**Micro servo for small radio-controlled aircraft**

**Who and why**
- Pilots of park flyers and small electric helicopters buy replacements online from our hobby brand and fit them themselves.
- Returns come from stripped gears, torn leads and servos that don't fit the aircraft.

**Performance**
- Stall torque: 0.147 N m at 4.8 V and 0.167 N m at 6 V. Lasting torque: 0.055 N m at 6 V.
- Speed: 60° in 0.10 s at 4.8 V, and 660°/s at 6 V.
- Throw: ±45° for pulses of 1520 ±500 µs, at 50 to 70 Hz.
- At least 12 mm of pushrod travel, with 0.5 kg held on the pushrod.
- Stall current under 1 A.

**Fit**
- Tray opening 22.2 x 11.4 mm, notched at the output end for the lead. Two screws, up to 1.7 mm thick, 25.6 mm apart.
- No more than 17 mm below the tray's upper face and 16 mm above it, output arm included.
- Under 9 g with lead and plug.
- Output takes arms for the small Futaba spline (15 teeth, 3.9 mm).
- Futaba J plug: three 0.64 mm square pins at 2.54 mm pitch.
- Lead and plug reach at least 150 mm.
- Pushrod wire is 0.8 mm.

**Handling and environment**
- A jammed control surface at 6 V must not strip the gears.
- Fitting an arm pushes on the output with 40 N. That must do no harm.
- A 10 N tug on the lead must not reach the electrical joints.
- Used in damp air.

**Business**
- 200,000 a year, at a factory cost under US$5.
- Made by a precision plastics moulder. Its ordinary tools hold about 0.1 mm. Tuning a tool to 0.01 mm is possible but dear, so it must be kept to where it matters.
- Assembly is by hand, so loose fasteners should be few.

The designer's answer:

**The 4.8 V supply sets the ratio**

The hard case is the low battery. A brushed motor 8 mm across and 10.5 mm long fits the opening, runs free at 28,000 rpm and stalls at 1.5 mN m and 0.8 A on 6 V. At 4.8 V that falls to 22,400 rpm and 1.2 mN m.

60° in 0.10 s is 100 rpm, so the reduction can't exceed 224:1 even without losses. Torque pushes the other way. At 202:1 the ideal stall torque is 1.2 mN m x 202 = 0.242 N m, and 0.147 N m needs 61% of it. Much less reduction would ask too much of four gear meshes. I settle on 202:1.

On 6 V the same motor gives more than the brief asks, an estimated 0.188 N m. The gears, stops and arm are checked at that figure.

**Two gear axes in a 22 mm opening**

Giving every gear pair its own axis would need 5.25 + 6 + 6 + 6 = 23.25 mm between the first and last shafts, more than the opening is long. So the gears are stacked on two axes, 6.0 mm apart: the output and a countershaft. The motor stands upright 5.25 mm beyond the countershaft, beside the position sensor. A motor lying flat would need a crown gear to turn the corner.

The case is 21.8 x 11.0 mm. Its width and the output's place, 5.4 mm from the end, limit the wheels to 9.6 mm across. At the end face that leaves 5.4 - 4.8 = 0.6 mm, of which 0.15 mm is running room and about 0.45 mm is wall.

**Four stages, because the last teeth must be big**

The stages are 9:61, 13:47, 10:30 and 8:22. Three stages would need nearly 6:1 each. An 8-tooth pinion would then drive 47 teeth in the same wheel, at module 0.2 where I now have 0.4. The tooth force stays near 40 N, so the root stress roughly doubles. The 2 mm of height saved doesn't win that back.

With four stages the last mesh carries 0.188 N m / 4.4 mm = 43 N over a 4.0 mm face. I estimate 70 to 90 MPa at the root, depending on where the tooth is touched.

**Glass-filled nylon gears and one steel pinion**

The four gears hold about 0.5 cm³ between them. In brass at these sizes they would add 0.5 x (8.5 - 1.4) = 3.6 g and break the 9 g limit, and cut metal gears would strain the cost. They are moulded in PA6-GF30, which keeps its size in damp air better than plain nylon. Each is gated in a recess, so the gate's stub touches nothing.

The motor pinion is the exception. Only 0.2 mm is left between its bore and its tooth roots, too thin for this shop to mould in plastic, and its teeth are too fine for the shop's hobs. It is a metal injection moulding in stainless steel.

**One chassis between two covers**

The middle case carries the motor, both shafts and the sensor on a 0.7 mm deck, so one tool sets the centre distances at the deck. The top case steadies the shafts' upper ends. A plain box with a separate gear plate also takes three pieces, but adds a fit between that plate and the case.

All three case parts are moulded in PA6. ABS would not fill the thin walls beside the wheels in this shop.

Four long corner screws would mean 800,000 drivings a year. Instead the top case has one 1.2 mm screw at the motor end and a flush strap over a nose at the output end. The bottom case has four snap hooks. The catches have 0.1 mm of spare room, so ordinary tools will do for them. Tools tuned to 0.01 mm are kept for bores and journals, which run with 0.03 mm on the diameter.

**Holding the output**

The output gear's 4 mm journal turns in a collar 3 mm long that hangs from the tower's cap into a recess in the wheel, which saves about 1 mm of height. A ball race would be another bought part and too wide for that recess.

Below, a 1.3 mm bolt-steel spindle is pressed into the gear and turns in the deck. Its collar stands on a pad that makes the deck 1.4 mm thick. A 40 N push on about 1.2 mm² of collar face is 33 MPa.

A tab on the output gear meets two lugs under the cap, 180° apart in travel. At 0.188 N m it presses with 55 N on 1.3 mm², or 42 MPa. Damp PA6 yields near that, so the lugs need more face.

**An arm between two limits**

For 12 mm of travel at ±45° the pushrod must sit at least 8.5 mm out. To hold 0.5 kg with 0.055 N m it can't sit beyond 11.2 mm. The outer hole is at 10.2 mm. The arm is acetal and takes 0.8 mm wire in 1.0 mm holes.

**Sensor, board and lead**

A bought potentiometer clips under the deck. A sprung flat in its rotor grips the spindle, so the feedback has no lash. Its legs and the motor's tabs are soldered straight into one double-sided board, so the lead is the only wiring inside. The board's bridge is rated at 1.8 A for a 0.8 A stall.

The lead is three 0.9 mm cores side by side. It leaves 8 mm below the tray's upper face through a nitrile grommet, whose wings pass a tug to the case. The motor, potentiometer, countershaft, screws and contacts are bought.

**Assembly from above and below**

1. Press the countershaft into the middle case. Press the pinion onto the motor and bond the motor in from below.
2. Drop in the spindle and the first three gears. Press on the output gear with the spindle's point on an anvil, because this takes an estimated 100 to 170 N and the deck is meant for 40 N.
3. Fit the top case and its screw.
4. With the output at mid-travel, clip in the potentiometer. Solder the board, then seat the grommet and snap on the bottom case.
5. Add labels, horn and plug. Store neutral and throw at the final test.

For service, the horn comes off and the side label, which bridges the joints, is slit. One screw and the strap then free the top case.

**Check against the brief**

- Stall torque: to be tested. I expect 0.150 N m at 4.8 V, barely over the target, and 0.188 N m at 6 V. A shortfall needs a stronger motor, as speed caps the ratio.
- Speed: to be tested. Free speed without losses is 60° in 0.090 s at 4.8 V and 831°/s at 6 V.
- Lasting 0.055 N m: to be tested for heat. It takes about 0.23 A, or 0.4 W in the winding.
- Throw: the stops allow ±90°. Response to the pulses is to be tested.
- Pushrod: met for travel, 14.4 mm. Holding 0.5 kg takes 0.050 N m, so it rests on the same heat test.
- Stall current: met, 0.8 A of 1 A by the motor's rating.
- Tray: met. The case is 21.8 x 11.1 mm over its side label, for 22.2 x 11.4 mm, with 1.8 mm holes 25.6 mm apart.
- Height: met, 14.9 mm of 17 below the tray face and 13.9 mm of 16 above, to the top of the horn screw.
- Mass: met, 7.8 g of 9 g.
- Spline, plug and pushrod wire: met, with 15 teeth on 3.9 mm, 2.54 mm pitch for 0.64 mm pins, and 1.0 mm holes for 0.8 mm wire.
- Lead: met, about 180 mm with the plug, for 150 mm.
- Jammed surface, 40 N push and 10 N tug: to be tested. The tug shears the rubber wings at 10 N / 4.6 mm² = 2.2 MPa, so their stretch has to be calculated first.
- Damp air: to be tested. The gears' material is chosen for it, but the plain PA6 case swells, and its effect on centres and bearings is still to be worked out.
- Volume: to be tested on the hand line. Moulded parts and snap joints suit 200,000 a year.
- Tuned tools: not shown. Teeth with 0.03 mm of backlash and a countershaft stack with 0.1 mm of end play also need better than 0.1 mm, so their tolerances must be set before release.
- Loose fasteners: met, two screws.
- Cost: not costed, and due against US$5 before tooling. Moulded gears, plain bearings, snap joints and the single board serve it.

These points stay open. There is no clutch, so a blow to the horn can still strip teeth; the brand must say if it wants one. Their estimated 90 MPa at stall is not far below the 105 MPa or so at which damp glass-filled nylon breaks, and heat and repeated jams lower that, so the faces must be wider. I expect about 2° of lash at the horn. If the bearing tools drift from their 0.01 mm, some servos will bind, so each batch needs gauging. At full 6 V stall on the outer hole the horn's arm reaches about 61 MPa, close to acetal's yield, so it must be thicker. The case has no seals, only greased gears, so the board needs a coating.

design.py (build123d, millimetres) builds the pieces and their assembly, and ends with product, the parts list, where each made piece names the folder of its shop programs. Its other words: bodies: what moves as one, the first standing still; joins: how the copies of a body hold; joints: a tree, each at 0 in the pose drawn; stops: copies that meet at the end of a range; couples: gears, screws, belts and cables; cables: drawn only; order: each copy with the way it comes from, and how far; show: about six seconds of the product at work; stands: false if it is held, hung or bolted down; mounted: what a wall, door or bench holds; part_of: the larger machine; yearly: how many are made in a year; spec: the ratings, loads, sizes and flows of such a product; drives: what moves each axis; tools: tool points with their payload; tolerances: datums, sizes and fits that matter, by piece. Part 1 of 2:

FILE: design.py
import math

from build123d import *


# The servo's own frame: Z up the output axis from the underside, X toward the sloped label, Y toward the side label.

# Case, outside
CASE_L, CASE_W, CASE_H = 21.8, 11.0, 19.8
OUT_X = -5.4  # end face beside the output
END_X = OUT_X + CASE_L  # end face below the slope
CORNER_R, EDGE_R, BLEND_R = 0.8, 0.35, 0.25
DRAFT = 0.6  # degrees, away from the upper seam
SEAM_Z = 13.6
HIGH_SEAM_Z, LOW_SEAM_Z, SEAM_STEP_X = 8.2, 6.1, 7.4
SLOT_Y0, SLOT_Y1, SLOT_H = 2.0, 4.2, 0.35
SLOPE_X0, SLOPE_X1, SLOPE_Z = 10.6, 13.5, 17.5
LEDGE_Z = 16.7
PIP_X, PIP_Y, PIP_D, PIP_RING_D, PIP_H = 15.4, 4.6, 0.6, 1.0, 0.15
EAR_L, EAR_W, EAR_T, EAR_R, EAR_Z = 4.0, 8.0, 1.0, 3.0, 14.9
EAR_HOLE_D, EAR_HOLE_PITCH = 1.8, 25.6
TOWER_R, TOWER_Z = 5.3, 23.0
CAP_R0, CAP_R1, CAP_Z = 4.9, 4.0, 24.0
LOBE_R, BOSS_D, BOSS_Z = 2.9, 2.3, 24.5
FOOT_X0, FOOT_X1 = -3.6, 15.8  # ends of the bottom case below its steps
STEP_Z0, STEP_Z1 = 5.0, 4.4
BEVEL_L, BEVEL_H = 2.7, 2.0

# Case, inside. Its walls thin to 0.45 beside the wheels, which ABS would not fill, so the case is nylon
WALL, INNER_R = 0.8, 0.35
GAP = 0.05  # between case parts that nest
DECK_Z, DECK_T = SEAM_Z, 0.7
SEAT_Z = DECK_Z - DECK_T  # motor and potentiometer bear here
RIM_T, RIM_Z = 0.55, 14.1  # rim on the deck, which locates the top case
PAD_Z, LATCH_ROOM = 14.3, 2.0  # the deck's pad round the spindle, and its pockets for the potentiometer's latches
CEILING_Z, CAP_ROOM_R, CAP_ROOM_Z = 22.3, 3.8, 23.4  # inside the tower and its cap
GUIDES = [(2.3, HIGH_SEAM_Z), (13.7, LOW_SEAM_Z)]  # ribs that reach past the lower seam: x, seam
GUIDE_L, GUIDE_T, GUIDE_H = 1.2, 0.65, 1.0
HOOK_Y0, HOOK_Y1, HOOK_T, BARB, RAMP = 2.9, 4.2, 0.6, 0.4, 0.8
INNER_HOOK_Y, INNER_HOOK_W = 3.6, 1.1  # the bottom case's hooks at the output end
BOTTOM_CATCH_Z, TOP_CATCH_Z = 10.5, 10.0
CATCH_PLAY = 0.1  # room past every barb
# The top case's strap snaps over a nose, and takes a push on the output in plain tension
STRAP_W, STRAP_T, STRAP_Z, STRAP_EYE_W = 5.0, 0.6, 8.6, 2.7
NOSE_LAND, NOSE_RAMP = 0.4, 1.4
RIB_T, RIB_Y, RIB_Z = 0.7, 1.3, 8.4  # ribs of the motor pocket
POST_D = 2.4  # post under the case screw
SHAFT_BOSS_D, SHAFT_BOSS_Z = 3.0, 11.1
COLLAR_D, COLLAR_Z = 5.2, 21.0  # the output's upper bearing, which reaches down into the wheel
REST_XS, REST_L, REST_Y, REST_GAP = (1.5, 13.0), 1.0, 3.6, 0.1  # rests that back up the board and motor

# Gear train, 202 : 1, greased. Each stage is module, pinion's teeth, wheel's teeth
STAGES = [(0.15, 9, 61), (0.2, 13, 47), (0.3, 10, 30), (0.4, 8, 22)]
# Each stage's shift and the addenda of its pinion and wheel, in modules. Contact ratios are 1.34, 1.38, 1.29 and 1.22, and over 1.1 with all play taken up
FORMS = [(0.4, 1.3, 0.55), (0.25, 1.35, 0.5), (0.25, 1.3, 0.5), (0.15, 1.2, 0.54)]
WHEEL_ZS = [(13.75, 14.55), (14.75, 15.65), (15.9, 17.9), (18.1, 22.1)]  # each stage's wheel, from and to
CENTRES = [module * (pinion + wheel) / 2 for module, pinion, wheel in STAGES]
COUNTER_X = CENTRES[3]
MOTOR_X = COUNTER_X + CENTRES[0]
PRESSURE = 20  # degrees
BACKLASH, TOOTH_CHAMFER = 0.03, 0.2
ROOT_GAP = 0.3  # modules
TIP_GAP, FACE_GAP = 0.15, 0.3  # room round and over a wheel
END_PLAY, FLOOR_GAP = 0.1, 0.1  # of the second gear and of each gear stack; over the countershaft
# Bores and journals are gear-grade mouldings, from ground pins and inserts that are tuned to within 0.01
RUN, PRESS, LIGHT_PRESS = 0.03, 0.03, 0.015  # on diameters; the light one is for glass-filled nylon
THRUST_D, THRUST_H, LEAD_IN, MOUTH = 2.1, 0.1, 0.15, 0.3
GATE_R, WELL_D, WELL_SHARE = 1.9, 1.4, 0.4  # each gate is sunk in a well, by this share of the wheel's face
COUNTER_D, COUNTER_L, COUNTER_Z = 1.0, 12.0, 11.8  # hardened dowel, captive between two blind holes
SPINDLE_D, SPINDLE_L, SPINDLE_Z = 1.3, 11.0, 10.4
FLAT_X, LOW_FLAT_L, HIGH_FLAT_L = 0.4, 2.3, 3.4  # one flat at each end of the spindle, so that each fits one way only
POINT_D, POINT_L = 0.6, 0.5  # the spindle's lower end finds the potentiometer's socket
SHOULDER_D, SHOULDER_R = 2.1, 0.1  # the spindle's collar stands on the deck's pad and carries the second gear
SPINDLE_BAND = 0.02  # plus or minus, on the ground lengths that set the end play of the second gear and the output
BEARING_D = 4.0
JOURNAL_D = BEARING_D - RUN
SPLINE_TEETH, SPLINE_D, SPLINE_ROOT_D = 15, 3.9, 3.45  # Futaba's small spline
SPLINE_Z0, SPLINE_Z1 = 24.2, 26.8
TAB_R0, TAB_R1, TAB_TOP_R, TAB_Z, TAB_ARC, LUG_ARC = 2.7, 4.5, 3.65, 23.25, 65, 25
CORING_R0, CORING_R1, CORING_H = 1.5, 2.8, 1.3  # under the output wheel; its gate lies in here
TRAVEL = 180  # between the stops
PINION_L, PINION_Z, PINION_CHAMFER, PINION_BORE = 1.3, 13.6, 0.1, 0.7

# Horn
HORN_ANGLE = -26  # from neutral, where the long arms lie along the case
HORN_Z, ARM_T, ARM_W, WEB_R = 28.0, 1.3, 3.1, 1.8
LONG_SPAN, SHORT_SPAN = 23.6, 16.4
LONG_HOLES, SHORT_HOLES, HORN_HOLE_D = (5.2, 7.7, 10.2), (4.2, 6.7), 1.0
HUB_D = 5.5
HORN_SEAT_D, HORN_SEAT_H = 3.4, 0.2

# Screws, thread-forming miniature pan heads: thread, pitch, length, head's diameter and height
HORN_SCREW = (1.7, 0.5, 5.0, 3.0, 1.0)
CASE_SCREW = (1.2, 0.35, 3.0, 2.0, 0.55)
SCREW_X, SCREW_Z, SCREW_SEAT_D, SCALLOP_D = 14.75, 16.5, 2.2, 2.9
PILOT = 0.8  # of the thread's diameter

# Motor
MOTOR_D, MOTOR_FLATS, MOTOR_L, MOTOR_CAP_L = 8.0, 6.8, 10.5, 1.5
BUSH_D, BUSH_L, MOTOR_SHAFT_D, MOTOR_SHAFT_L = 3.0, 0.6, 0.7, 2.0
KNURL_D, KNURL_ROOT_D, KNURL_RIDGES, ROTOR_PLAY = 0.77, 0.63, 10, 0.05
TERMINAL_Y, TERMINAL_W, TERMINAL_T, TERMINAL_L = 2.8, 0.8, 0.2, 1.2

# Potentiometer
POT_L, POT_W, POT_H, POT_R = 7.0, 7.2, 3.0, 2.0
WIPER_D, WIPER_H = 4.4, 2.3
LEAF_L, LEAF_T, LEAF_PRELOAD = 2.8, 0.3, 0.04  # the flat of the rotor's socket is a spring leaf
PEG_D, PEG_H, PEG_X = 0.9, 0.6, 2.7  # two pegs clock the body in the deck
LATCH_W, LATCH_T, LATCH_BARB = 1.6, 0.45, 0.35
LEG_X, LEG_PITCH, LEG_W, LEG_T = 6.6, 1.8, 0.45, 0.25

# Board
BOARD_X0, BOARD_X1, BOARD_W, BOARD_T, BOARD_R = -1.3, 14.4, 8.2, 0.6, 0.6
BOARD_Z = SEAT_Z - MOTOR_L - BOARD_T
WIRE_X, WIRE_PITCH = -0.2, 1.4
WIRE_HOLE_D, LEG_HOLE_D, TERMINAL_HOLE_D = 0.6, 0.7, 1.0

# Labels
FILM = 0.1
TOP_LABEL_L, TOP_LABEL_W, TOP_LABEL_R, LABEL_MARGIN = 3.2, 9.7, 0.2, 0.1
SIDE_LABEL_L, SIDE_LABEL_H, SIDE_LABEL_R, SIDE_LABEL_X, SIDE_LABEL_Z = 16.6, 12.8, 1.2, 5.6, 8.4

# Lead and plug (Futaba J: three sockets at 2.54 pitch for 0.64 square pins)
CORE_D = 0.9
GROMMET_W, GROMMET_H, WING_W, WING_T = 3.9, 2.1, 5.6, 1.1  # bonded on the lead; its wings take a pull to the case
SILL_Z = STEP_Z0 + WALL
EXIT_Z = SILL_Z + GROMMET_H / 2  # where the lead leaves the output end
BEND_R = 3.0  # of the lead at the board and the case
PLUG_L, PLUG_W, PLUG_T, PLUG_PITCH = 14.0, 8.0, 2.7, 2.54
GRIP_L, GRIP_W, LUG_L, LUG_W = 5.0, 0.5, 1.6, 1.2
FIN_L, FIN_W, FIN_T = 8.8, 1.1, 0.8
DIMPLE_X, DIMPLE_D, DIMPLE_H = 11.0, 1.3, 0.15
CELL_W, CELL_H, NOSE_T, PIN_HOLE = 1.55, 1.35, 0.75, 0.9
WINDOW_X, WINDOW_L, FINGER_L, FINGER_W, FINGER_SLOT = 4.8, 1.1, 3.0, 1.4, 0.4
CONTACT_L, BARREL_L, CONTACT_T, LANCE = 10.5, 3.5, 0.15, 0.45
GROOVE_W, GROOVE_H, FINGER_TIP = 0.9, 0.95, 0.4  # the lance's way, from the pin's axis up, and the tip that it lifts
CONTACT_PLAY = 0.12
PIN = 0.64
PLUG_PLACE, PLUG_HEADING, PLUG_RISE = (37.5, 15.0, 0), 144, 19
LOOPS = [(-1.2, 3.8, 21.6), (-2.6, 6.2, 16.6), (-2.8, 7.2, 10.5), (-0.5, 7.0, 4.8), (3.8, 6.0, 1.7), (8.7, 4.5, 0.6), (15.3, 3.0, 2.1), (22.7, 1.5, 5.7),
         (29.7, 1.0, 9.2), (34.6, 1.0, 13.6), (36.4, 2.0, 19.5), (33.7, 4.5, 24.2), (26.7, 8.0, 26.1), (20.2, 11.0, 23.5), (18.0, 12.5, 17.4),
         (19.9, 13.0, 10.9), (25.7, 13.0, 7.0), (32.0, 13.5, 7.8), (35.3, 16.0, 12.6), (33.8, 19.5, 18.9), (28.3, 23.5, 21.9), (24.0, 25.5, 18.8),
         (23.8, 26.0, 12.6)]

UP = (Align.CENTER, Align.CENTER, Align.MIN)
DOWN = (Align.CENTER, Align.CENTER, Align.MAX)
MID_X = (OUT_X + END_X) / 2
SHOULDER_H = WHEEL_ZS[1][0] - PAD_Z
SLOPE = math.degrees(math.atan2(CASE_H - SLOPE_Z, SLOPE_X1 - SLOPE_X0))
SLOPE_PLANE = Plane(((SLOPE_X0 + SLOPE_X1) / 2, 0, (CASE_H + SLOPE_Z) / 2)).rotated((0, SLOPE, 0))
HOOK_YS = [side * (HOOK_Y0 + HOOK_Y1) / 2 for side in (-1, 1)]
INNER_HOOK_YS = [-INNER_HOOK_Y, INNER_HOOK_Y]
SLOT_YS = [side * (SLOT_Y0 + SLOT_Y1) / 2 for side in (-1, 1)]
CELL_YS = [k * PLUG_PITCH for k in (1, 0, -1)]  # ground, supply, signal
WIRE_HOLES = [(WIRE_X, k * WIRE_PITCH) for k in (-1, 0, 1)]
LEG_HOLES = [(LEG_X, k * LEG_PITCH) for k in (-1, 0, 1)]
TERMINAL_HOLES = [(MOTOR_X, side * TERMINAL_Y) for side in (-1, 1)]


def drawn_in(z):
    """How far the draft has taken the walls in at height z."""
    return abs(z - SEAM_Z) * math.tan(math.radians(DRAFT))


def plan(z, wall=0.0, draft=0.0, x0=OUT_X, x1=END_X):
    """The case's outline at height z, set in by a wall and by the draft so far."""
    with BuildSketch(Plane.XY.offset(z)) as outline:
        with Locations(((x0 + x1) / 2, 0)):
            RectangleRounded(x1 - x0 - 2 * (wall + draft), CASE_W - 2 * (wall + draft), (INNER_R if wall else CORNER_R) - draft)
    return outline.sketch


def side_view(*corners, y=0.0):
    """A polygon of (x, z) corners, standing at y."""
    with BuildSketch(Plane.XZ.offset(-y)) as outline:
        Polygon(*corners, align=None)
    return outline.sketch


def span(x0, x1, y, width, z0, z1):
    """A block from x0 to x1 and z0 to z1, centred on y."""
    return Solid.make_box(abs(x1 - x0), width, abs(z1 - z0), Plane((min(x0, x1), y - width / 2, min(z0, z1))))


def polar(r, degrees):
    return r * math.cos(math.radians(degrees)), r * math.sin(math.radians(degrees))


def cove(x, z, out):
    """Side view of the blend between a wall at x, which faces along out, and a floor at z; it sinks a little into both."""
    with BuildSketch(Plane.XZ) as outline:
        with Locations((x, z)):
            Rectangle(2 * BLEND_R, 2 * BLEND_R)
        with Locations((x + out * BLEND_R, z + BLEND_R)):
            Circle(BLEND_R + 0.01, mode=Mode.SUBTRACT)
    return outline.sketch


def sector(r0, r1, middle, arc, z):
    """Part of a ring about the output axis."""
    a, b = middle - arc / 2, middle + arc / 2
    with BuildSketch(Plane.XY.offset(z)) as outline:
        with BuildLine():
            ThreePointArc(polar(r0, a), polar(r0, middle), polar(r0, b))
            Line(polar(r0, b), polar(r1, b))
            ThreePointArc(polar(r1, b), polar(r1, middle), polar(r1, a))
            Line(polar(r1, a), polar(r0, a))
        make_face()
    return outline.sketch


def hook(wall_x, out, root_z, edge_z, y):
    """Side view of a snap hook that stands just inside the wall at wall_x; its barb points along out, and catches an edge at edge_z."""
    on = math.copysign(1, edge_z - root_z)
    face, catch_z = wall_x - out * GAP, edge_z + on * CATCH_PLAY
    land_z, tip_z = catch_z + on * 0.15, catch_z + on * RAMP
    return side_view((face - out * HOOK_T, root_z), (face, root_z), (face, catch_z), (face + out * BARB, catch_z),
                     (face + out * BARB, land_z), (face - out * 0.1, tip_z), (face - out * HOOK_T, tip_z), y=y)


def wall_x(out, z):
    """Inner face of the middle case's end wall at height z: out is -1 at the output end, 1 at the other."""
    return (END_X if out > 0 else OUT_X) - out * (WALL - drawn_in(z))


def ears(z):
    with BuildSketch(Plane.XY.offset(z)) as outline:
        with Locations((MID_X, 0)):
            RectangleRounded(CASE_L + 2 * EAR_L, EAR_W, EAR_R)
    return outline.sketch


def lobe(r, z):
    """The small lobe of the tower, round the last pinion."""
    with BuildSketch(Plane.XY.offset(z)) as outline:
        with Locations((COUNTER_X / 2, 0)):
            SlotCenterToCenter(COUNTER_X, 2 * r)
    return outline.sketch


def flatted(d, flats, z=0.0, x=0.0):
    """A circle with two flats: the motor's can."""
    with BuildSketch(Plane.XY.offset(z)) as outline:
        with Locations((x, 0)):
            Circle(d / 2)
            Rectangle(flats, d, mode=Mode.INTERSECT)
    return outline.sketch


def dee(z, play):
    """The section of the spindle's ends, grown by a play on its diameter."""
    with BuildSketch(Plane.XY.offset(z)) as outline:
        Circle((SPINDLE_D + play) / 2)
        with Locations((FLAT_X + play / 2 + SPINDLE_D, 0)):
            Rectangle(2 * SPINDLE_D, 2 * SPINDLE_D, mode=Mode.SUBTRACT)
    return outline.sketch


def tip_r(stage, pinion):
    which = 1 if pinion else 2
    return STAGES[stage][0] * (STAGES[stage][which] / 2 + FORMS[stage][which])


def teeth(stage, pinion, z):
    """Involute teeth of a stage's pinion or wheel, with one on +X; each root is one full round."""
    module, count, shift = STAGES[stage][0], STAGES[stage][1 if pinion else 2], FORMS[stage][0] * (1 if pinion else -1)
    angle = math.radians(PRESSURE)
    base, tip = module * count / 2 * math.cos(angle), tip_r(stage, pinion)
    root = CENTRES[stage] - tip_r(stage, not pinion) - ROOT_GAP * module

    def lean(r):
        return math.acos(min(base / r, 1))

    def half(r):
        thickness = math.pi / 2 + 2 * shift * math.tan(angle) - BACKLASH / module / 2
        return math.degrees(thickness / count + math.tan(angle) - angle - math.tan(lean(r)) + lean(r))

    # The foot is where the round meets the flank at a tangent
    foot = root
    for _ in range(20):
        gap = math.radians(180 / count - half(foot))
        foot = (root + foot * math.sin(gap) * math.tan(math.pi / 4 - (lean(foot) + gap) / 2)) / math.cos(gap)
    start = base if base > foot + module / 20 else foot
    radii = [start + (tip - start) * (k / 4) ** 1.5 for k in range(5)]
    with BuildLine() as tooth:
        for side in (-1, 1):
            Spline(*(polar(r, side * half(r)) for r in radii))
            if start > foot:
                Line(polar(foot, side * half(foot)), polar(start, side * half(start)))
        ThreePointArc(polar(tip, -half(tip)), (tip, 0), polar(tip, half(tip)))
        ThreePointArc(polar(foot, half(foot)), polar(root, 180 / count), polar(foot, 360 / count - half(foot)))
    with BuildSketch(Plane.XY.offset(z)) as outline:
        make_face([edge.rotate(Axis.Z, k * 360 / count) for k in range(count) for edge in tooth.edges()])
    return outline.sketch


def tooth_ends(r, z, size):
    """What a chamfer takes off the upper ends of teeth, which lead the next wheel into mesh."""
    with BuildPart() as ring:
        with BuildSketch(Plane.XZ):
            Polygon((r - 2 * size, z + size), (r + size, z - 2 * size), (r + size, z + size), align=None)
        revolve(axis=Axis.Z)
    return ring.part


def serration(z, play=0.0):
    """The output spline's section."""
    pitch, tip, root = 360 / SPLINE_TEETH, (SPLINE_D + play) / 2, (SPLINE_ROOT_D + play) / 2
    with BuildSketch(Plane.XY.offset(z)) as outline:
        Polygon(*(polar(r, (k + share) * pitch) for k in range(SPLINE_TEETH)
                  for r, share in ((root, -0.4), (tip, -0.12), (tip, 0.12), (root, 0.4))), align=None)
    return outline.sketch


def mouth(d, x, z, way, size=LEAD_IN):
    """The lead-in of a bore of diameter d that opens at height z toward way (1 up, -1 down)."""
    return Solid.make_cone(d / 2 + size, d / 2 - size, 2 * size, Plane((x, 0, z), z_dir=(0, 0, -way)))


def top_room():
    """The hollow of the top case."""
    room_r = tip_r(3, False) + TIP_GAP
    inner = WALL * math.tan(math.radians(SLOPE / 2))
    with BuildPart() as room:
        extrude(plan(SEAM_Z, WALL), CASE_H - SEAM_Z, taper=DRAFT)
        extrude(side_view((OUT_X, SEAM_Z), (END_X, SEAM_Z), (END_X, LEDGE_Z - WALL), (SLOPE_X1 - WALL + 0.1, LEDGE_Z - WALL), (SLOPE_X1 - WALL, SLOPE_Z - inner - 0.1),
                          (SLOPE_X0 - inner, CASE_H - WALL), (OUT_X, CASE_H - WALL)), CASE_W, both=True, mode=Mode.INTERSECT)
        # Scallops for the wheels, and for the post
        for x, stage in ((0, 1), (COUNTER_X, 2)):
            top = WHEEL_ZS[stage][1] + FACE_GAP
            with BuildSketch(Plane.XY.offset(top)):
                with Locations((x, 0)):
                    Circle(tip_r(stage, False) + TIP_GAP)
            extrude(amount=SEAM_Z - top, taper=-DRAFT)
        with Locations((SCREW_X, 0, SEAM_Z)):
            Cylinder(POST_D / 2 + GAP, LEDGE_Z - WALL - SEAM_Z, align=UP)
        # Tower, with the bearing collar hanging in it
        with BuildSketch(Plane.XZ):
            Polygon((0, SEAM_Z + 1), (room_r + 0.08, SEAM_Z + 1), (room_r, CEILING_Z), (CAP_ROOM_R, CAP_ROOM_Z), (COLLAR_D / 2, CAP_ROOM_Z),
                    (COLLAR_D / 2 - 0.03, COLLAR_Z), (0, COLLAR_Z), align=None)
        revolve(axis=Axis.Z)
        with BuildPart():
            extrude(lobe(tip_r(3, True) + TIP_GAP, CEILING_Z), SEAM_Z + 1 - CEILING_Z, taper=-DRAFT)
            add(span(-TOWER_R, COUNTER_X / 2, 0, CASE_W, SEAM_Z, CEILING_Z), mode=Mode.SUBTRACT)
        # Two lugs stop the output gear's tab
        for side in (-1, 1):
            extrude(sector(COLLAR_D / 2 - 0.2, TOWER_R, side * (180 - (TRAVEL + TAB_ARC + LUG_ARC) / 2), LUG_ARC, CEILING_Z), CAP_Z - CEILING_Z, mode=Mode.SUBTRACT)
    return room.part


def strap():
    """The top case's latch at the output end: flush with the end face, and scalloped to pass the second wheel."""
    inner = OUT_X + STRAP_T
    with BuildPart() as latch:
        extrude(side_view((OUT_X, SEAM_Z), (inner, SEAM_Z), (inner, STRAP_Z + MOUTH), (inner - MOUTH, STRAP_Z), (OUT_X + drawn_in(STRAP_Z), STRAP_Z)), STRAP_W / 2, both=True)
        add(span(OUT_X, inner, 0, STRAP_EYE_W, TOP_CATCH_Z, SEAM_Z), mode=Mode.SUBTRACT)
        Cylinder(tip_r(1, False) + TIP_GAP, TOP_CATCH_Z, align=UP, mode=Mode.SUBTRACT)
    return latch.part


def make_top_case():
    with BuildPart() as hood:
        extrude(plan(EAR_Z), CASE_H - EAR_Z, taper=DRAFT)
        extrude(side_view((SLOPE_X0, CASE_H), (SLOPE_X1, SLOPE_Z), (SLOPE_X1 + 0.15, EAR_Z), (END_X + 1, EAR_Z), (END_X + 1, CASE_H)),
                CASE_W, both=True, mode=Mode.SUBTRACT)
        fillet([e for e in hood.edges() if e.center().Z > EAR_Z + 0.1 and (e.center().X > 0 or e.center().Z > CASE_H - 0.1)
                and not (abs(e.center().X - SLOPE_X0) < 0.01 or abs(e.center().X - SLOPE_X1) < 0.01)], EDGE_R)
    with BuildPart() as tower:
        foot = CASE_H - WALL
        with BuildSketch(Plane.XY.offset(foot)):
            Circle(TOWER_R)
        extrude(amount=TOWER_Z - foot, taper=DRAFT)
        extrude(lobe(LOBE_R, foot), TOWER_Z - foot, taper=DRAFT)
        fillet(tower.edges().group_by(Axis.Z)[-1], 0.25)
        with Locations((0, 0, TOWER_Z)):
            Cone(CAP_R0, CAP_R1, CAP_Z - TOWER_Z, align=UP)
        with Locations((COUNTER_X, 0, TOWER_Z - 0.1)):
            Cone(BOSS_D / 2, BOSS_D / 2 - 0.03, BOSS_Z - TOWER_Z + 0.1, align=UP)
        fillet(tower.edges().group_by(Axis.Z)[-1], 0.25)
        fillet(tower.edges().filter_by_position(Axis.Z, CAP_Z - 0.01, CAP_Z + 0.01), 0.6)
    with BuildPart() as skirt:
        # The blend round the tower and its lobe runs out at the roof's edges
        sweep(cove(COUNTER_X + LOBE_R - 0.01, CASE_H, 1), lobe(LOBE_R, CASE_H).wire())
        revolve(cove(TOWER_R - 0.01, CASE_H, 1), Axis.Z)
        extrude(plan(foot, draft=EDGE_R + GAP, x1=SLOPE_X0), TOWER_Z - foot, mode=Mode.INTERSECT)
    with BuildPart() as flange:
        extrude(ears(EAR_Z), EAR_T, taper=2)
        fillet(flange.edges().group_by(Axis.Z)[-1], 0.2)
    with BuildPart() as top:
        extrude(plan(SEAM_Z), EAR_Z - SEAM_Z)
        extrude(plan(EAR_Z), LEDGE_Z - EAR_Z, taper=DRAFT)
        fillet(top.edges().group_by(Axis.Z)[-1], 0.25)
        add([hood.part, tower.part, flange.part])
        add(skirt.part)
        # Blends at the ears' roots and at the back of the ledge
        for x, out in ((OUT_X + drawn_in(SEAM_Z + EAR_T), -1), (END_X - drawn_in(SEAM_Z + EAR_T), 1)):
            extrude(cove(x, EAR_Z + EAR_T, out), EAR_W / 2 - BLEND_R, both=True)
        extrude(cove(SLOPE_X1 + 0.04, LEDGE_Z, 1), CASE_W / 2 - EDGE_R - GAP, both=True)
        add(top_room(), mode=Mode.SUBTRACT)
        # Mounting holes
        with Locations(*((MID_X + side * EAR_HOLE_PITCH / 2, 0, EAR_Z) for side in (-1, 1))):
            Cylinder(EAR_HOLE_D / 2, EAR_T, align=UP, mode=Mode.SUBTRACT)
        # Output bearing and the countershaft's socket
        with Locations((0, 0, COLLAR_Z)):
            Cylinder(BEARING_D / 2, CAP_Z - COLLAR_Z, align=UP, mode=Mode.SUBTRACT)
        with Locations((COUNTER_X, 0, COUNTER_Z + COUNTER_L + FLOOR_GAP)):
            Cylinder(COUNTER_D / 2 + 0.01, 3, align=DOWN, mode=Mode.SUBTRACT)
        add([mouth(BEARING_D, 0, COLLAR_Z, -1), mouth(COUNTER_D, COUNTER_X, CEILING_Z, -1)], mode=Mode.SUBTRACT)
        # Seat of the case screw, and the scallop for its driver
        with Locations((SCREW_X, 0, LEDGE_Z)):
            Cylinder(SCALLOP_D / 2, 2, align=UP, mode=Mode.SUBTRACT)
        with Locations((SCREW_X, 0, SCREW_Z)):
            Cylinder(SCREW_SEAT_D / 2, 2, align=UP, mode=Mode.SUBTRACT)
            Cylinder(CASE_SCREW[0] / 2 + 0.05, 1, align=DOWN, mode=Mode.SUBTRACT)
        # Ringed pips at the ledge's corners
        with Locations((PIP_X, -PIP_Y, LEDGE_Z), (PIP_X, PIP_Y, LEDGE_Z)):
            Cone(PIP_RING_D / 2 - 0.08, PIP_RING_D / 2, PIP_H, align=DOWN, mode=Mode.SUBTRACT)
            Cone(PIP_D / 2 + 0.04, PIP_D / 2 - 0.04, PIP_H, align=DOWN)
        # Recess of the top label
        with BuildSketch(SLOPE_PLANE.offset(-FILM)):
            Rectangle(TOP_LABEL_L + 2 * LABEL_MARGIN, TOP_LABEL_W + 2 * LABEL_MARGIN)
        extrude(amount=2 * FILM, mode=Mode.SUBTRACT)
        add(strap())
    return top.part


def below_seam(play=0.0):
    """All that lies on the bottom case's side of the lower seam."""
    with BuildPart() as region:
        extrude(side_view((OUT_X - CASE_W, -CASE_W), (END_X + CASE_W, -CASE_W), (END_X + CASE_W, LOW_SEAM_Z), (SEAM_STEP_X + play, LOW_SEAM_Z), (SEAM_STEP_X + play, HIGH_SEAM_Z),
                          (OUT_X - CASE_W, HIGH_SEAM_Z)), 2 * CASE_W, both=True)
        # The middle case's end wall comes down to the lead
        add(span(OUT_X - CASE_W, OUT_X + WALL + 0.2, 0, CASE_W - 2 * WALL - 2 * play - 0.4, LOW_SEAM_Z, HIGH_SEAM_Z), mode=Mode.SUBTRACT)
    return region.part


def grommet_plan(play=0.0, proud=0.0):
    """The grommet's outline on the sill: its neck through the end wall, and the wings behind it."""
    outer, inner = OUT_X + drawn_in(EXIT_Z) - proud, wall_x(-1, EXIT_Z)
    with BuildSketch(Plane.XY.offset(SILL_Z)) as outline:
        with Locations(((outer + inner) / 2, 0)):
            Rectangle(inner - outer, GROMMET_W + 2 * play)
        with Locations((inner + WING_T / 2, 0)):
            Rectangle(WING_T + 2 * play, WING_W + 2 * play)
    return outline.sketch


def lead_way():
    """The grommet's seat between the two lower case parts."""
    with BuildPart() as seat:
        extrude(grommet_plan(0.02, 1), GROMMET_H)
    return seat.part


def strap_bed():
    """The recess in the middle case's output end that takes the strap, round the nose that holds it."""
    floor, tip, z = OUT_X + STRAP_T + 0.02, OUT_X + drawn_in(TOP_CATCH_Z), TOP_CATCH_Z + CATCH_PLAY
    with BuildPart() as bed:
        add(span(OUT_X - 1, floor, 0, STRAP_W + 2 * GAP, STRAP_Z - 2 * GAP, RIM_Z))
        extrude(side_view((floor, z), (tip, z), (tip, z + NOSE_LAND), (floor, z + NOSE_LAND + NOSE_RAMP)), STRAP_EYE_W / 2 - GAP, both=True, mode=Mode.SUBTRACT)
    return bed.part


def make_middle_case():
    with BuildPart() as middle:
        extrude(plan(SEAM_Z), LOW_SEAM_Z - SEAM_Z, taper=DRAFT)
        # Rim, which locates the top case; its round end centres the tower, and it is broken for the first wheel
        with BuildPart() as rim:
            extrude(plan(DECK_Z, WALL + GAP), RIM_Z - DECK_Z, taper=DRAFT)
            chamfer(rim.edges().group_by(Axis.Z)[-1], LEAD_IN)
            with BuildSketch(Plane.XZ):
                r = tip_r(1, False) + TIP_GAP
                Polygon((0, DECK_Z), (r, DECK_Z), (r - drawn_in(RIM_Z), RIM_Z - LEAD_IN), (r - LEAD_IN, RIM_Z), (0, RIM_Z), align=None)
            revolve(axis=Axis.Z)
            extrude(plan(DECK_Z, WALL + GAP + RIM_T), RIM_Z - DECK_Z, mode=Mode.SUBTRACT)
            add(span(COUNTER_X / 2, 1.5 * COUNTER_X, 0, CASE_W, DECK_Z, RIM_Z), mode=Mode.SUBTRACT)
        # Pad, which takes a push on the horn from the spindle's collar to the walls; it clears the first wheel and the potentiometer's latches
        with BuildPart():
            extrude(plan(DECK_Z, WALL + GAP + RIM_T / 2, x1=COUNTER_X), PAD_Z - DECK_Z, taper=DRAFT)
            add(span(COUNTER_X / 2, COUNTER_X, 0, CASE_W, DECK_Z, PAD_Z), mode=Mode.SUBTRACT)
            with Locations((COUNTER_X, 0, DECK_Z)):
                Cylinder(tip_r(0, False) + TIP_GAP + GAP, PAD_Z - DECK_Z, align=UP, mode=Mode.SUBTRACT)
            with Locations((0, -POT_W / 2, DECK_Z), (0, POT_W / 2, DECK_Z)):
                Box(LATCH_ROOM, LATCH_ROOM, PAD_Z - DECK_Z, align=UP, mode=Mode.SUBTRACT)
        # Post for the case screw, thrust pad for the first gear
        with Locations((SCREW_X, 0, SEAM_Z)):
            Cylinder(POST_D / 2, LEDGE_Z - WALL - SEAM_Z, align=UP)
        with Locations((COUNTER_X, 0, DECK_Z)):
            Cylinder(THRUST_D / 2, WHEEL_ZS[0][0] - DECK_Z, align=UP)
        # Hollow, and the wall behind the strap's bed
        extrude(plan(LOW_SEAM_Z, WALL, -drawn_in(LOW_SEAM_Z)), SEAT_Z - LOW_SEAM_Z, taper=DRAFT, mode=Mode.SUBTRACT)
        with BuildSketch(Plane.XY.offset(SEAT_Z)):
            with Locations((OUT_X + STRAP_T + RIB_T / 2, 0)):
                Rectangle(RIB_T, STRAP_W + WALL)
        extrude(amount=SILL_Z + GROMMET_H - SEAT_Z, taper=DRAFT)
        # Lower seam, the grommet's notch and the strap's bed
        for room in (below_seam(0.03), lead_way(), strap_bed()):
            add(room, mode=Mode.SUBTRACT)
        # Guide ribs, whose tapered ends locate the bottom case
        for x, z in GUIDES:
            y = CASE_W / 2 - WALL - drawn_in(z) - 0.02
            with BuildSketch(Plane.XY.offset(z)):
                with Locations((x, -y + GUIDE_T / 2 - 0.15), (x, y - GUIDE_T / 2 + 0.15)):
                    Rectangle(GUIDE_L, GUIDE_T + 0.3)
            extrude(amount=SEAT_Z + 0.2 - z, taper=-DRAFT)
            with BuildSketch(Plane.XY.offset(z)):
                with Locations((x, -y + GUIDE_T / 2), (x, y - GUIDE_T / 2)):
                    Rectangle(GUIDE_L, GUIDE_T)
            extrude(amount=-GUIDE_H, taper=5)
        # Motor pocket: a cross wall and four ribs, shaped to the can, with a lead-in
        with BuildSketch(Plane.XY.offset(SEAT_Z)):
            with Locations((MOTOR_X - MOTOR_FLATS / 2 - RIB_T / 2 + 0.1, 0), (MOTOR_X, 0)):
                Rectangle(RIB_T + 0.2, CASE_W - 2 * WALL + 0.5)
            with Locations((END_X - WALL - 0.4, -RIB_Y), (END_X - WALL - 0.4, RIB_Y)):
                Rectangle(1.3, RIB_T + 0.1)
        extrude(amount=RIB_Z - SEAT_Z, taper=DRAFT)
        with Locations((COUNTER_X, 0, SHAFT_BOSS_Z)):
            Cone(SHAFT_BOSS_D / 2 - 0.05, SHAFT_BOSS_D / 2, SEAT_Z - SHAFT_BOSS_Z, align=UP)
        extrude(flatted(MOTOR_D + 0.04, MOTOR_FLATS + 0.04, SEAT_Z, MOTOR_X), RIB_Z - SEAT_Z, taper=-DRAFT, mode=Mode.SUBTRACT)
        extrude(flatted(MOTOR_D + 0.6, MOTOR_FLATS + 0.6, RIB_Z, MOTOR_X), 0.6, taper=30, mode=Mode.SUBTRACT)
        # The spindle's bearing, and holes for the countershaft, the motor's bush, the screw and the potentiometer's pegs
        for x, d, z in ((0, SPINDLE_D + RUN, SEAT_Z), (COUNTER_X, COUNTER_D - PRESS, COUNTER_Z), (MOTOR_X, BUSH_D + 0.02, SEAT_Z), (SCREW_X, PILOT * CASE_SCREW[0], SEAT_Z),
                        (-PEG_X, PEG_D - PRESS, SEAT_Z), (PEG_X, PEG_D - PRESS, SEAT_Z)):
            with Locations((x, 0, z)):
                Cylinder(d / 2, 4, align=UP, mode=Mode.SUBTRACT)
        add([mouth(SPINDLE_D + RUN, 0, PAD_Z, 1, GAP), mouth(BUSH_D, MOTOR_X, SEAT_Z, -1), mouth(COUNTER_D, COUNTER_X, WHEEL_ZS[0][0], 1),
             mouth(PILOT * CASE_SCREW[0], SCREW_X, LEDGE_Z - WALL, 1), *(mouth(PEG_D, x, SEAT_Z, -1, 0.1) for x in (-PEG_X, PEG_X))], mode=Mode.SUBTRACT)
        add(latch_slots() + hook_ways() + hook_windows(), mode=Mode.SUBTRACT)
    return middle.part


def latch_slots():
    """Slots in the deck for the potentiometer's latches."""
    return [span(-LATCH_W / 2 - 0.1, LATCH_W / 2 + 0.1, side * (POT_W / 2 + 0.02 - 0.5), 1.0, SEAT_Z, DECK_Z) for side in (-1, 1)]


def hook_ways():
    """Openings from above in the middle case: grooves for the bottom case's hooks, and the slots in the seam."""
    with BuildPart() as grooves:
        with BuildSketch(Plane.XY.offset(BOTTOM_CATCH_Z)):
            with Locations(*((wall_x(1, BOTTOM_CATCH_Z) + BARB - 0.65, y) for y in HOOK_YS)):
                Rectangle(1.3, HOOK_Y1 - HOOK_Y0 + 0.3)
        extrude(amount=RIM_Z - BOTTOM_CATCH_Z, taper=-DRAFT)
    return [*grooves.solids(), *(span(END_X - WALL + 0.1, END_X + 0.5, y, SLOT_Y1 - SLOT_Y0, SEAM_Z - SLOT_H, SEAM_Z) for y in SLOT_YS)]


def hook_windows():
    """Windows in the output end, through which a pin releases the bottom case's hooks."""
    return [span(OUT_X - 1, OUT_X + WALL + 0.1, y, INNER_HOOK_W + 2 * GAP, BOTTOM_CATCH_Z, BOTTOM_CATCH_Z + RAMP + 0.2) for y in INNER_HOOK_YS]


def tub(wall):
    """The bottom case's body up to the high seam, less a wall."""
    foot_x0, foot_x1 = FOOT_X0 - drawn_in(0), FOOT_X1 + drawn_in(0)
    bevel_x = FOOT_X0 + BEVEL_L + wall * math.tan(math.atan2(BEVEL_H, BEVEL_L) / 2)
    with BuildPart() as body:
        extrude(plan(STEP_Z1 + wall, wall, drawn_in(STEP_Z1 + wall), foot_x0, foot_x1), -STEP_Z1, taper=DRAFT)
        extrude(side_view((bevel_x, wall), (bevel_x - 2 * BEVEL_L, wall + 2 * BEVEL_H), (bevel_x - 2 * BEVEL_L, wall)), CASE_W, both=True, mode=Mode.SUBTRACT)
        if not wall:
            fillet([e for e in body.edges() if e.bounding_box().max.Z < BEVEL_H + 0.5 and abs(e.center().X - bevel_x) > 0.01], EDGE_R)
        for x0, z0, z1 in ((foot_x0, STEP_Z1 + wall, STEP_Z0 + wall), (OUT_X, STEP_Z0 + wall, HIGH_SEAM_Z)):
            extrude(plan(z1, wall, drawn_in(z1), x0), z0 - z1, taper=DRAFT)
    return body.part


def make_bottom_case():
    with BuildPart() as bottom:
        add(tub(0))
        add(tub(WALL), mode=Mode.SUBTRACT)
        add(below_seam(), mode=Mode.INTERSECT)
        add(lead_way(), mode=Mode.SUBTRACT)
        # Two hooks at the label end, each behind a slot in the rim
        for hook_y, slot_y in zip(HOOK_YS, SLOT_YS):
            add(span(END_X + 1, END_X - WALL - 0.2, slot_y, SLOT_Y1 - SLOT_Y0, LOW_SEAM_Z - SLOT_H, LOW_SEAM_Z), mode=Mode.SUBTRACT)
            extrude(hook(wall_x(1, BOTTOM_CATCH_Z), 1, STEP_Z1 + WALL - 0.2, BOTTOM_CATCH_Z, hook_y), (HOOK_Y1 - HOOK_Y0) / 2, both=True)
        # Two beside the lead, which rise from the rim
        for y in INNER_HOOK_YS:
            add(span(OUT_X + WALL / 2, OUT_X + WALL + HOOK_T / 2, y, INNER_HOOK_W, STEP_Z0 + WALL - 0.2, LOW_SEAM_Z))
            extrude(hook(wall_x(-1, BOTTOM_CATCH_Z), -1, STEP_Z0 + WALL - 0.2, BOTTOM_CATCH_Z, y), INNER_HOOK_W / 2, both=True)
        # Two stops behind the grommet's wings
        x = wall_x(-1, EXIT_Z) + WING_T + 0.02
        for side in (-1, 1):
            add(span(x, x + HOOK_T, side * (GROMMET_W + WING_W) / 4, WALL, SILL_Z - 0.2, EXIT_Z))
        # Rests under the board's edges
        for x in REST_XS:
            for side in (-1, 1):
                add(span(x - REST_L / 2, x + REST_L / 2, side * (REST_Y + 0.6), 1.2, WALL - 0.1, BOARD_Z - REST_GAP))
    return bottom.part


def make_grommet():
    with BuildPart() as grommet:
        extrude(grommet_plan(), GROMMET_H)
        with BuildSketch(Plane.YZ.offset(OUT_X)):
            with Locations((0, EXIT_Z)):
                SlotOverall(3 * CORE_D + 0.04, CORE_D + 0.04)
        extrude(amount=WALL + WING_T, mode=Mode.SUBTRACT)
    return grommet.part


def well_depth(stage):
    return WELL_SHARE * (WHEEL_ZS[stage][1] - WHEEL_ZS[stage][0])


def compound_gear(stage, bore):
    """The wheel of a stage with the next stage's pinion on it; z = 0 is the wheel's underside."""
    z0, z1 = WHEEL_ZS[stage]
    top = (WHEEL_ZS[2][0], WHEEL_ZS[3][0] - END_PLAY, CEILING_Z - END_PLAY)[stage] - z0
    with BuildPart() as gear:
        extrude(teeth(stage + 1, True, z1 - z0), top - THRUST_H - z1 + z0)
        add(tooth_ends(tip_r(stage + 1, True), top - THRUST_H, TOOTH_CHAMFER), mode=Mode.SUBTRACT)
        extrude(teeth(stage, False, 0), z1 - z0)
        Cylinder(THRUST_D / 2, top, align=UP)
        Cylinder((bore + RUN) / 2, top, align=UP, mode=Mode.SUBTRACT)
        add(mouth(bore + RUN, 0, 0, -1), mode=Mode.SUBTRACT)
        # The gate's well, outside the thrust face
        with Locations((GATE_R, 0)):
            Cone(WELL_D / 2, WELL_D / 2 - 0.1, well_depth(stage), align=UP, mode=Mode.SUBTRACT)
    return gear.part


def make_first_gear():
    return compound_gear(0, COUNTER_D)


def make_second_gear():
    return compound_gear(1, SPINDLE_D)


def make_third_gear():
    return compound_gear(2, COUNTER_D)


def make_output_gear():
    """z = 0 is the wheel's underside; the long arms of the horn lie along X."""
    z0, z1 = WHEEL_ZS[3]
    with BuildPart() as gear:
        extrude(teeth(3, False, 0), z1 - z0)
        # Stop tab, shaped to the tower's cap, on a sector of the wheel that never meshes
        with BuildSketch(Plane.XZ.rotated((0, 0, 180 - TAB_ARC / 2))):
            Polygon((TAB_R0, 0), (TAB_R1, 0), (TAB_R1, CEILING_Z - z0), (TAB_TOP_R, TAB_Z - z0), (TAB_R0, TAB_Z - z0), align=None)
        revolve(axis=Axis.Z, revolution_arc=TAB_ARC)
        # Recess for the bearing collar; its floor is the thrust face
        with Locations((0, 0, COLLAR_Z - END_PLAY - z0)):
            Cylinder(TAB_R0, TAB_Z - COLLAR_Z + END_PLAY, align=UP, mode=Mode.SUBTRACT)
        # Journal and spline
        Cylinder(JOURNAL_D / 2, SPLINE_Z0 - 0.1 - z0, align=UP)
        extrude(serration(SPLINE_Z0 - 0.1 - z0), SPLINE_Z1 - SPLINE_Z0 + 0.1)
        add(tooth_ends(SPLINE_D / 2, SPLINE_Z1 - z0, MOUTH), mode=Mode.SUBTRACT)
        # The wheel is cored out from below
        with BuildSketch():
            Circle(CORING_R1)
            Circle(CORING_R0, mode=Mode.SUBTRACT)
        extrude(amount=CORING_H, taper=3, mode=Mode.SUBTRACT)
        # The socket grips the spindle all round, and its floor sets the second gear's end play
        extrude(dee(0, -LIGHT_PRESS), SPINDLE_Z + SPINDLE_L - z0, mode=Mode.SUBTRACT)
        extrude(dee(0, MOUTH), MOUTH, taper=30, mode=Mode.SUBTRACT)
        # Pilot hole for the horn screw
        with Locations((0, 0, SPLINE_Z1 - z0)):
            Cylinder(PILOT * HORN_SCREW[0] / 2, HORN_SCREW[2] - 0.3, align=DOWN, mode=Mode.SUBTRACT)
        add(mouth(PILOT * HORN_SCREW[0], 0, SPLINE_Z1 - z0, 1, 0.2), mode=Mode.SUBTRACT)
    return gear.part


def make_pinion():
    """Pressed onto the hard knurl of the motor's shaft, which bites at either end of the bore's tolerance."""
    with BuildPart() as pinion:
        extrude(teeth(0, True, 0), PINION_L)
        Cylinder(PINION_BORE / 2, PINION_L, align=UP, mode=Mode.SUBTRACT)
        add([mouth(PINION_BORE, 0, 0, -1, PINION_CHAMFER), tooth_ends(tip_r(0, True), PINION_L, PINION_CHAMFER)], mode=Mode.SUBTRACT)
    return pinion.part


def make_spindle():
    r = SPINDLE_D / 2
    with BuildPart() as spindle:
        with BuildSketch(Plane.XZ):
            Polygon((0, 0), (POINT_D / 2, 0), (r, POINT_L), (r, SPINDLE_L - LEAD_IN), (r - LEAD_IN, SPINDLE_L), (0, SPINDLE_L), align=None)
        revolve(axis=Axis.Z)
        with Locations((0, 0, PAD_Z - SPINDLE_Z)):
            Cylinder(SHOULDER_D / 2, SHOULDER_H, align=UP)
        fillet(spindle.edges().filter_by(GeomType.CIRCLE).group_by(SortBy.RADIUS)[-1], SHOULDER_R)
        add([span(FLAT_X, SPINDLE_D, 0, SPINDLE_D, *ends) for ends in ((0, LOW_FLAT_L), (SPINDLE_L - HIGH_FLAT_L, SPINDLE_L))], mode=Mode.SUBTRACT)
    return spindle.part


def make_horn():
    """z = 0 is the upper face."""
    with BuildPart() as horn:
        with BuildSketch() as arms:
            SlotOverall(LONG_SPAN, ARM_W)
            SlotOverall(SHORT_SPAN, ARM_W, rotation=90)
            fillet([v for v in arms.vertices() if max(abs(v.X), abs(v.Y)) < ARM_W], WEB_R)
        extrude(amount=-ARM_T)
        fillet(horn.edges().group_by(Axis.Z)[-1], 0.2)
        with Locations((0, 0, -ARM_T)):
            Cone(HUB_D / 2 - 0.04, HUB_D / 2, HORN_Z - ARM_T - SPLINE_Z0, align=DOWN)
        fillet(horn.edges().group_by(Axis.Z)[0], 0.2)
        # Splined socket, a push fit
        extrude(serration(SPLINE_Z0 - HORN_Z, -PRESS), SPLINE_Z1 - SPLINE_Z0, mode=Mode.SUBTRACT)
        add(mouth(SPLINE_D - 0.25, 0, SPLINE_Z0 - HORN_Z, -1, 0.25), mode=Mode.SUBTRACT)
        # Screw seat and pushrod holes
        CounterBoreHole(HORN_SCREW[0] / 2 + 0.05, HORN_SEAT_D / 2, HORN_SEAT_H)
        with Locations(*((side * r, 0) for r in LONG_HOLES for side in (-1, 1)), *((0, side * r) for r in SHORT_HOLES for side in (-1, 1))):
            Hole(HORN_HOLE_D / 2)
    return horn.part


def pan_screw(d, pitch, length, head_d, head_h):
    with BuildPart() as screw:
        with BuildSketch(Plane.XZ):
            with BuildLine():
                Polyline((0, head_h), (0, -length), (0.35 * d, -length), (d / 2, pitch - length), (d / 2, 0), (head_d / 2, 0), (head_d / 2, 0.6 * head_h))
                TangentArc((0, head_h), (head_d / 2, 0.6 * head_h), tangent=(1, 0))
            make_face()
        revolve(axis=Axis.Z)
        fillet(screw.edges().filter_by(GeomType.CIRCLE).filter_by_position(Axis.Z, 0.5 * head_h, 0.7 * head_h), 0.3 * head_h)
        # Cross recess
        for plane in (Plane.XZ, Plane.YZ):
            with BuildSketch(plane):
                Polygon((-0.1 * head_d, 0.15 * head_h), (0.1 * head_d, 0.15 * head_h), (0.34 * head_d, head_h), (-0.34 * head_d, head_h), align=None)
            extrude(amount=0.07 * head_d, both=True, mode=Mode.SUBTRACT)
    return screw.part


def make_horn_screw():
    return pan_screw(*HORN_SCREW)


def make_case_screw():
    return pan_screw(*CASE_SCREW)


def make_countershaft():
    with BuildPart() as pin:
        Cylinder(COUNTER_D / 2, COUNTER_L, align=UP)
        chamfer(pin.edges().filter_by(GeomType.CIRCLE), LEAD_IN)
    return pin.part


def make_motor():
    """Can, end cap, front bush and tabs; z = 0 is the front face."""
    with BuildPart() as motor:
        extrude(flatted(MOTOR_D, MOTOR_FLATS), MOTOR_CAP_L - MOTOR_L)
        fillet(motor.edges().group_by(Axis.Z)[-1], 0.3)
        extrude(flatted(MOTOR_D - 0.2, MOTOR_FLATS - 0.2, MOTOR_CAP_L - MOTOR_L), -MOTOR_CAP_L)
        Cylinder(BUSH_D / 2, BUSH_L, align=UP)
        chamfer(motor.edges().group_by(Axis.Z)[-1], LEAD_IN)
        with Locations((0, -TERMINAL_Y, -MOTOR_L), (0, TERMINAL_Y, -MOTOR_L)):
            Box(TERMINAL_W, TERMINAL_T, TERMINAL_L, align=DOWN)
        # Room of the armature, and its two bushes
        with Locations((0, 0, -1)):
            Cylinder(MOTOR_FLATS / 2 - 0.7, MOTOR_L - MOTOR_CAP_L - 1, align=DOWN, mode=Mode.SUBTRACT)
        with Locations((0, 0, BUSH_L)):
            Cylinder(MOTOR_SHAFT_D / 2 + 0.005, BUSH_L + MOTOR_L - 0.5, align=DOWN, mode=Mode.SUBTRACT)
    return motor.part

def make_motor_rotor():
    """Shaft with a knurled end, and three-pole armature."""
    with BuildPart() as rotor:
        with BuildSketch(Plane.XY.offset(MOTOR_SHAFT_L)):
            Polygon(*(polar(d / 2, (k + share) * 360 / KNURL_RIDGES) for k in range(KNURL_RIDGES)
                      for d, share in ((KNURL_D, -0.1), (KNURL_D, 0.1), (KNURL_ROOT_D, 0.5))), align=None)
        extrude(amount=-PINION_L)
        add(tooth_ends(KNURL_D / 2, MOTOR_SHAFT_L, PINION_CHAMFER), mode=Mode.SUBTRACT)
        with Locations((0, 0, MOTOR_SHAFT_L - PINION_L)):
            Cylinder(MOTOR_SHAFT_D / 2, MOTOR_SHAFT_L - PINION_L + MOTOR_L - 0.55, align=DOWN)
        with Locations((0, 0, -1 - ROTOR_PLAY)):
            Cylinder(0.8, MOTOR_L - MOTOR_CAP_L - 1 - 2 * ROTOR_PLAY, align=DOWN)
        with BuildSketch(Plane.XY.offset(-1.6)):
            Circle(MOTOR_FLATS / 2 - 0.85)
            with PolarLocations(MOTOR_FLATS / 2 - 1.2, 3):
                Rectangle(1.6, 0.7, mode=Mode.SUBTRACT)
        extrude(amount=-6)
    return rotor.part


def make_potentiometer():
    """Body, two pegs, two latches and three legs; z = 0 bears on the deck."""
    with BuildPart() as pot:
        with BuildSketch():
            RectangleRounded(POT_L, POT_W, POT_R)
        extrude(amount=-POT_H)
        with Locations((-PEG_X, 0), (PEG_X, 0)):
            Cylinder(PEG_D / 2, PEG_H, align=UP)
        chamfer(pot.edges().group_by(Axis.Z)[-1], 0.1)
        catch = DECK_T + CATCH_PLAY
        for side in (-1, 1):
            add(span(-LATCH_W / 2 - 0.2, LATCH_W / 2 + 0.2, side * (POT_W / 2 - 0.5), 1.0, 0.6 - POT_H, 0), mode=Mode.SUBTRACT)
            with BuildSketch(Plane.YZ):
                Polygon(*((side * (POT_W / 2 + y), z) for y, z in ((-LATCH_T, 0.6 - POT_H), (0, 0.6 - POT_H), (0, catch), (LATCH_BARB, catch),
                                                                  (LATCH_BARB, catch + 0.1), (-0.1, catch + RAMP), (-LATCH_T, catch + RAMP))), align=None)
            extrude(amount=LATCH_W / 2, both=True)
        for x, y in LEG_HOLES:
            add([span(POT_L / 2 - 0.5, x + LEG_T / 2, y, LEG_W, -POT_H, LEG_T - POT_H),
                 span(x - LEG_T / 2, x + LEG_T / 2, y, LEG_W, -MOTOR_L - TERMINAL_L, LEG_T - POT_H)])
        with Locations((0, 0, -0.3)):
            Cylinder(WIPER_D / 2 + 0.05, WIPER_H + ROTOR_PLAY, align=DOWN, mode=Mode.SUBTRACT)
        with Locations((0, 0, -0.3)):
            Cylinder(SPINDLE_D / 2 + MOUTH, POT_H, align=UP, mode=Mode.SUBTRACT)
    return pot.part


def make_wiper():
    """The potentiometer's rotor. The flat of its socket is a leaf that presses on the spindle's, so that it follows without lash."""
    top = -0.3 - ROTOR_PLAY
    with BuildPart() as wiper:
        with Locations((0, 0, top)):
            Cylinder(WIPER_D / 2, WIPER_H, align=DOWN)
        extrude(dee(top, 0), -WIPER_H, mode=Mode.SUBTRACT)
        add(span(FLAT_X - LEAF_PRELOAD, FLAT_X + 0.1, 0, SPINDLE_D, top - WIPER_H, top))
        extrude(dee(top, MOUTH), -0.4, taper=30, mode=Mode.SUBTRACT)
        add(span(FLAT_X + LEAF_T, FLAT_X + 2 * LEAF_T, 0, LEAF_L, top - WIPER_H, top), mode=Mode.SUBTRACT)
    return wiper.part


def make_board():
    with BuildPart() as board:
        with BuildSketch():
            with Locations(((BOARD_X0 + BOARD_X1) / 2, 0)):
                RectangleRounded(BOARD_X1 - BOARD_X0, BOARD_W, BOARD_R)
            for holes, d in ((WIRE_HOLES, WIRE_HOLE_D), (LEG_HOLES, LEG_HOLE_D), (TERMINAL_HOLES, TERMINAL_HOLE_D)):
                with Locations(*holes):
                    Circle(d / 2, mode=Mode.SUBTRACT)
        extrude(amount=BOARD_T)
    return board.part


def cells(x0, x1):
    """The plug's three contact cells, widening toward the lead. A groove in each roof passes the contact's lance as far as the finger's tip."""
    with BuildPart() as room:
        with BuildSketch(Plane.YZ.offset(x0)):
            with Locations(*((y, PLUG_T / 2) for y in CELL_YS)):
                Rectangle(CELL_W, CELL_H)
        extrude(amount=x1 - x0, taper=-DRAFT)
        tip = WINDOW_X + WINDOW_L + FINGER_TIP
        with BuildSketch(Plane.YZ.offset(tip)):
            with Locations(*((y, (PLUG_T + GROOVE_H) / 2) for y in CELL_YS)):
                Rectangle(GROOVE_W, GROOVE_H)
        extrude(amount=x1 - tip, taper=-DRAFT)
    return room.solids()


def pin_holes():
    """The three funnels in the plug's nose."""
    with BuildPart() as holes:
        with BuildSketch(Plane.YZ):
            with Locations(*((y, PLUG_T / 2) for y in CELL_YS)):
                Rectangle(PIN_HOLE + 0.6, PIN_HOLE + 0.6)
        extrude(amount=0.3, taper=45)
        for y in CELL_YS:
            add(span(0.3, NOSE_T, y, PIN_HOLE, (PLUG_T - PIN_HOLE) / 2, (PLUG_T + PIN_HOLE) / 2))
    return holes.solids()


def make_plug():
    """X runs from the nose to the lead; the latch fingers are on top, and the polarising fin is on the signal side, -Y."""
    side = PLUG_W / 2
    with BuildPart() as plug:
        with BuildSketch():
            Polygon((0, side), (0, 0.5 - side), (0.5, -side), (PLUG_L - LUG_L, -side), (PLUG_L - LUG_L, -side - LUG_W), (PLUG_L, -side - LUG_W),
                    (PLUG_L, side + GRIP_W), (PLUG_L - GRIP_L, side + GRIP_W), (PLUG_L - GRIP_L, side), align=None)
        extrude(amount=PLUG_T)
        with BuildSketch(Plane.XY.offset(PLUG_T - FIN_T)):
            Polygon((0.5, -side), (0.5 + FIN_W, -side - FIN_W), (FIN_L - FIN_W, -side - FIN_W), (FIN_L, -side), align=None)
        extrude(amount=FIN_T)
        add([*cells(NOSE_T, PLUG_L), *pin_holes()], mode=Mode.SUBTRACT)
        # The window and slots that free the three fingers
        with BuildSketch(Plane.XY.offset(PLUG_T)):
            with Locations((WINDOW_X + (WINDOW_L + FINGER_L) / 2, 0)):
                Rectangle(WINDOW_L + FINGER_L, 2 * (PLUG_PITCH + FINGER_SLOT) + FINGER_W)
            with Locations(*((WINDOW_X + WINDOW_L + FINGER_L / 2, y) for y in CELL_YS)):
                Rectangle(FINGER_L, FINGER_W, mode=Mode.SUBTRACT)
        extrude(amount=(CELL_H - PLUG_T) / 2 - 0.1, mode=Mode.SUBTRACT)
        # The gate's dimple in the back
        with Locations((DIMPLE_X, 0)):
            Cone(DIMPLE_D / 2, DIMPLE_D / 2 - DIMPLE_H, DIMPLE_H, align=UP, mode=Mode.SUBTRACT)
    return plug.part


def make_contact():
    """Crimp socket: a box for the pin, a lance, a neck and the closed barrel. The pin's axis is X."""
    box_l, wide, high = WINDOW_X + WINDOW_L - NOSE_T - CATCH_PLAY, CELL_W - CONTACT_PLAY, CELL_H - CONTACT_PLAY
    with BuildPart() as contact:
        add(span(0, box_l, 0, wide, -high / 2, high / 2))
        add(span(0, box_l, 0, wide - 2 * CONTACT_T, -PIN / 2, PIN / 2), mode=Mode.SUBTRACT)
        extrude(side_view((box_l - WINDOW_L + 0.1, high / 2), (box_l, high / 2), (box_l, high / 2 + LANCE)), 0.4, both=True)
        add(span(box_l, CONTACT_L, 0, 0.8, -high / 2, CONTACT_T - high / 2))
        with BuildSketch(Plane.YZ.offset(CONTACT_L - BARREL_L)):
            Circle(CORE_D / 2 + CONTACT_T)
            Circle(CORE_D / 2 + 0.01, mode=Mode.SUBTRACT)
        extrude(amount=BARREL_L)
    return contact.part


def label(length, width, r):
    with BuildPart() as film:
        with BuildSketch():
            RectangleRounded(length, width, r)
        extrude(amount=FILM)
    return film.part


def make_top_label():
    return label(TOP_LABEL_L, TOP_LABEL_W, TOP_LABEL_R)


def make_side_label():
    return label(SIDE_LABEL_L, SIDE_LABEL_H, SIDE_LABEL_R)


def meshed(wheel_angle, stage, toward):
    """The angle of a stage's pinion, whose axis lies in the direction toward from its wheel's."""
    _, pinion, wheel = STAGES[stage]
    return toward + 180 + (180 - (wheel_angle - toward) * wheel) / pinion


THIRD_ANGLE = meshed(HORN_ANGLE, 3, 0)
SECOND_ANGLE = meshed(THIRD_ANGLE, 2, 180)
FIRST_ANGLE = meshed(SECOND_ANGLE, 1, 0)
ROTOR_ANGLE = meshed(FIRST_ANGLE, 0, 0)
SIDE_LABEL_AT = Location((SIDE_LABEL_X, CASE_W / 2 - drawn_in(SIDE_LABEL_Z), SIDE_LABEL_Z), (-90 - DRAFT, 0, 0))

REACH_X, REACH_Z = END_X + EAR_L - (FOOT_X1 - EDGE_R), EAR_Z - EDGE_R
LEAN = math.atan2(REACH_X, REACH_Z) - math.asin(EDGE_R / math.hypot(REACH_X, REACH_Z))
FRAME = Plane((0, 0, (END_X + EAR_L) * math.cos(LEAN) - EAR_Z * math.sin(LEAN)), (0, -math.sin(LEAN), -math.cos(LEAN)), (0, -math.cos(LEAN), math.sin(LEAN)))
POSE = FRAME.location
PLUG_FRAME = Plane(Pos(PLUG_PLACE) * Rot(0, 0, PLUG_HEADING) * Rot(0, -PLUG_RISE, 0))


def on_axis(x, z, angle=0.0):
    return POSE * Location((x, 0, z), (0, 0, angle))


def at(x, y, z):
    return tuple(FRAME.from_local_coords((x, y, z)))


def way(x, y, z):
    return tuple(FRAME.x_dir * x + FRAME.y_dir * y + FRAME.z_dir * z)
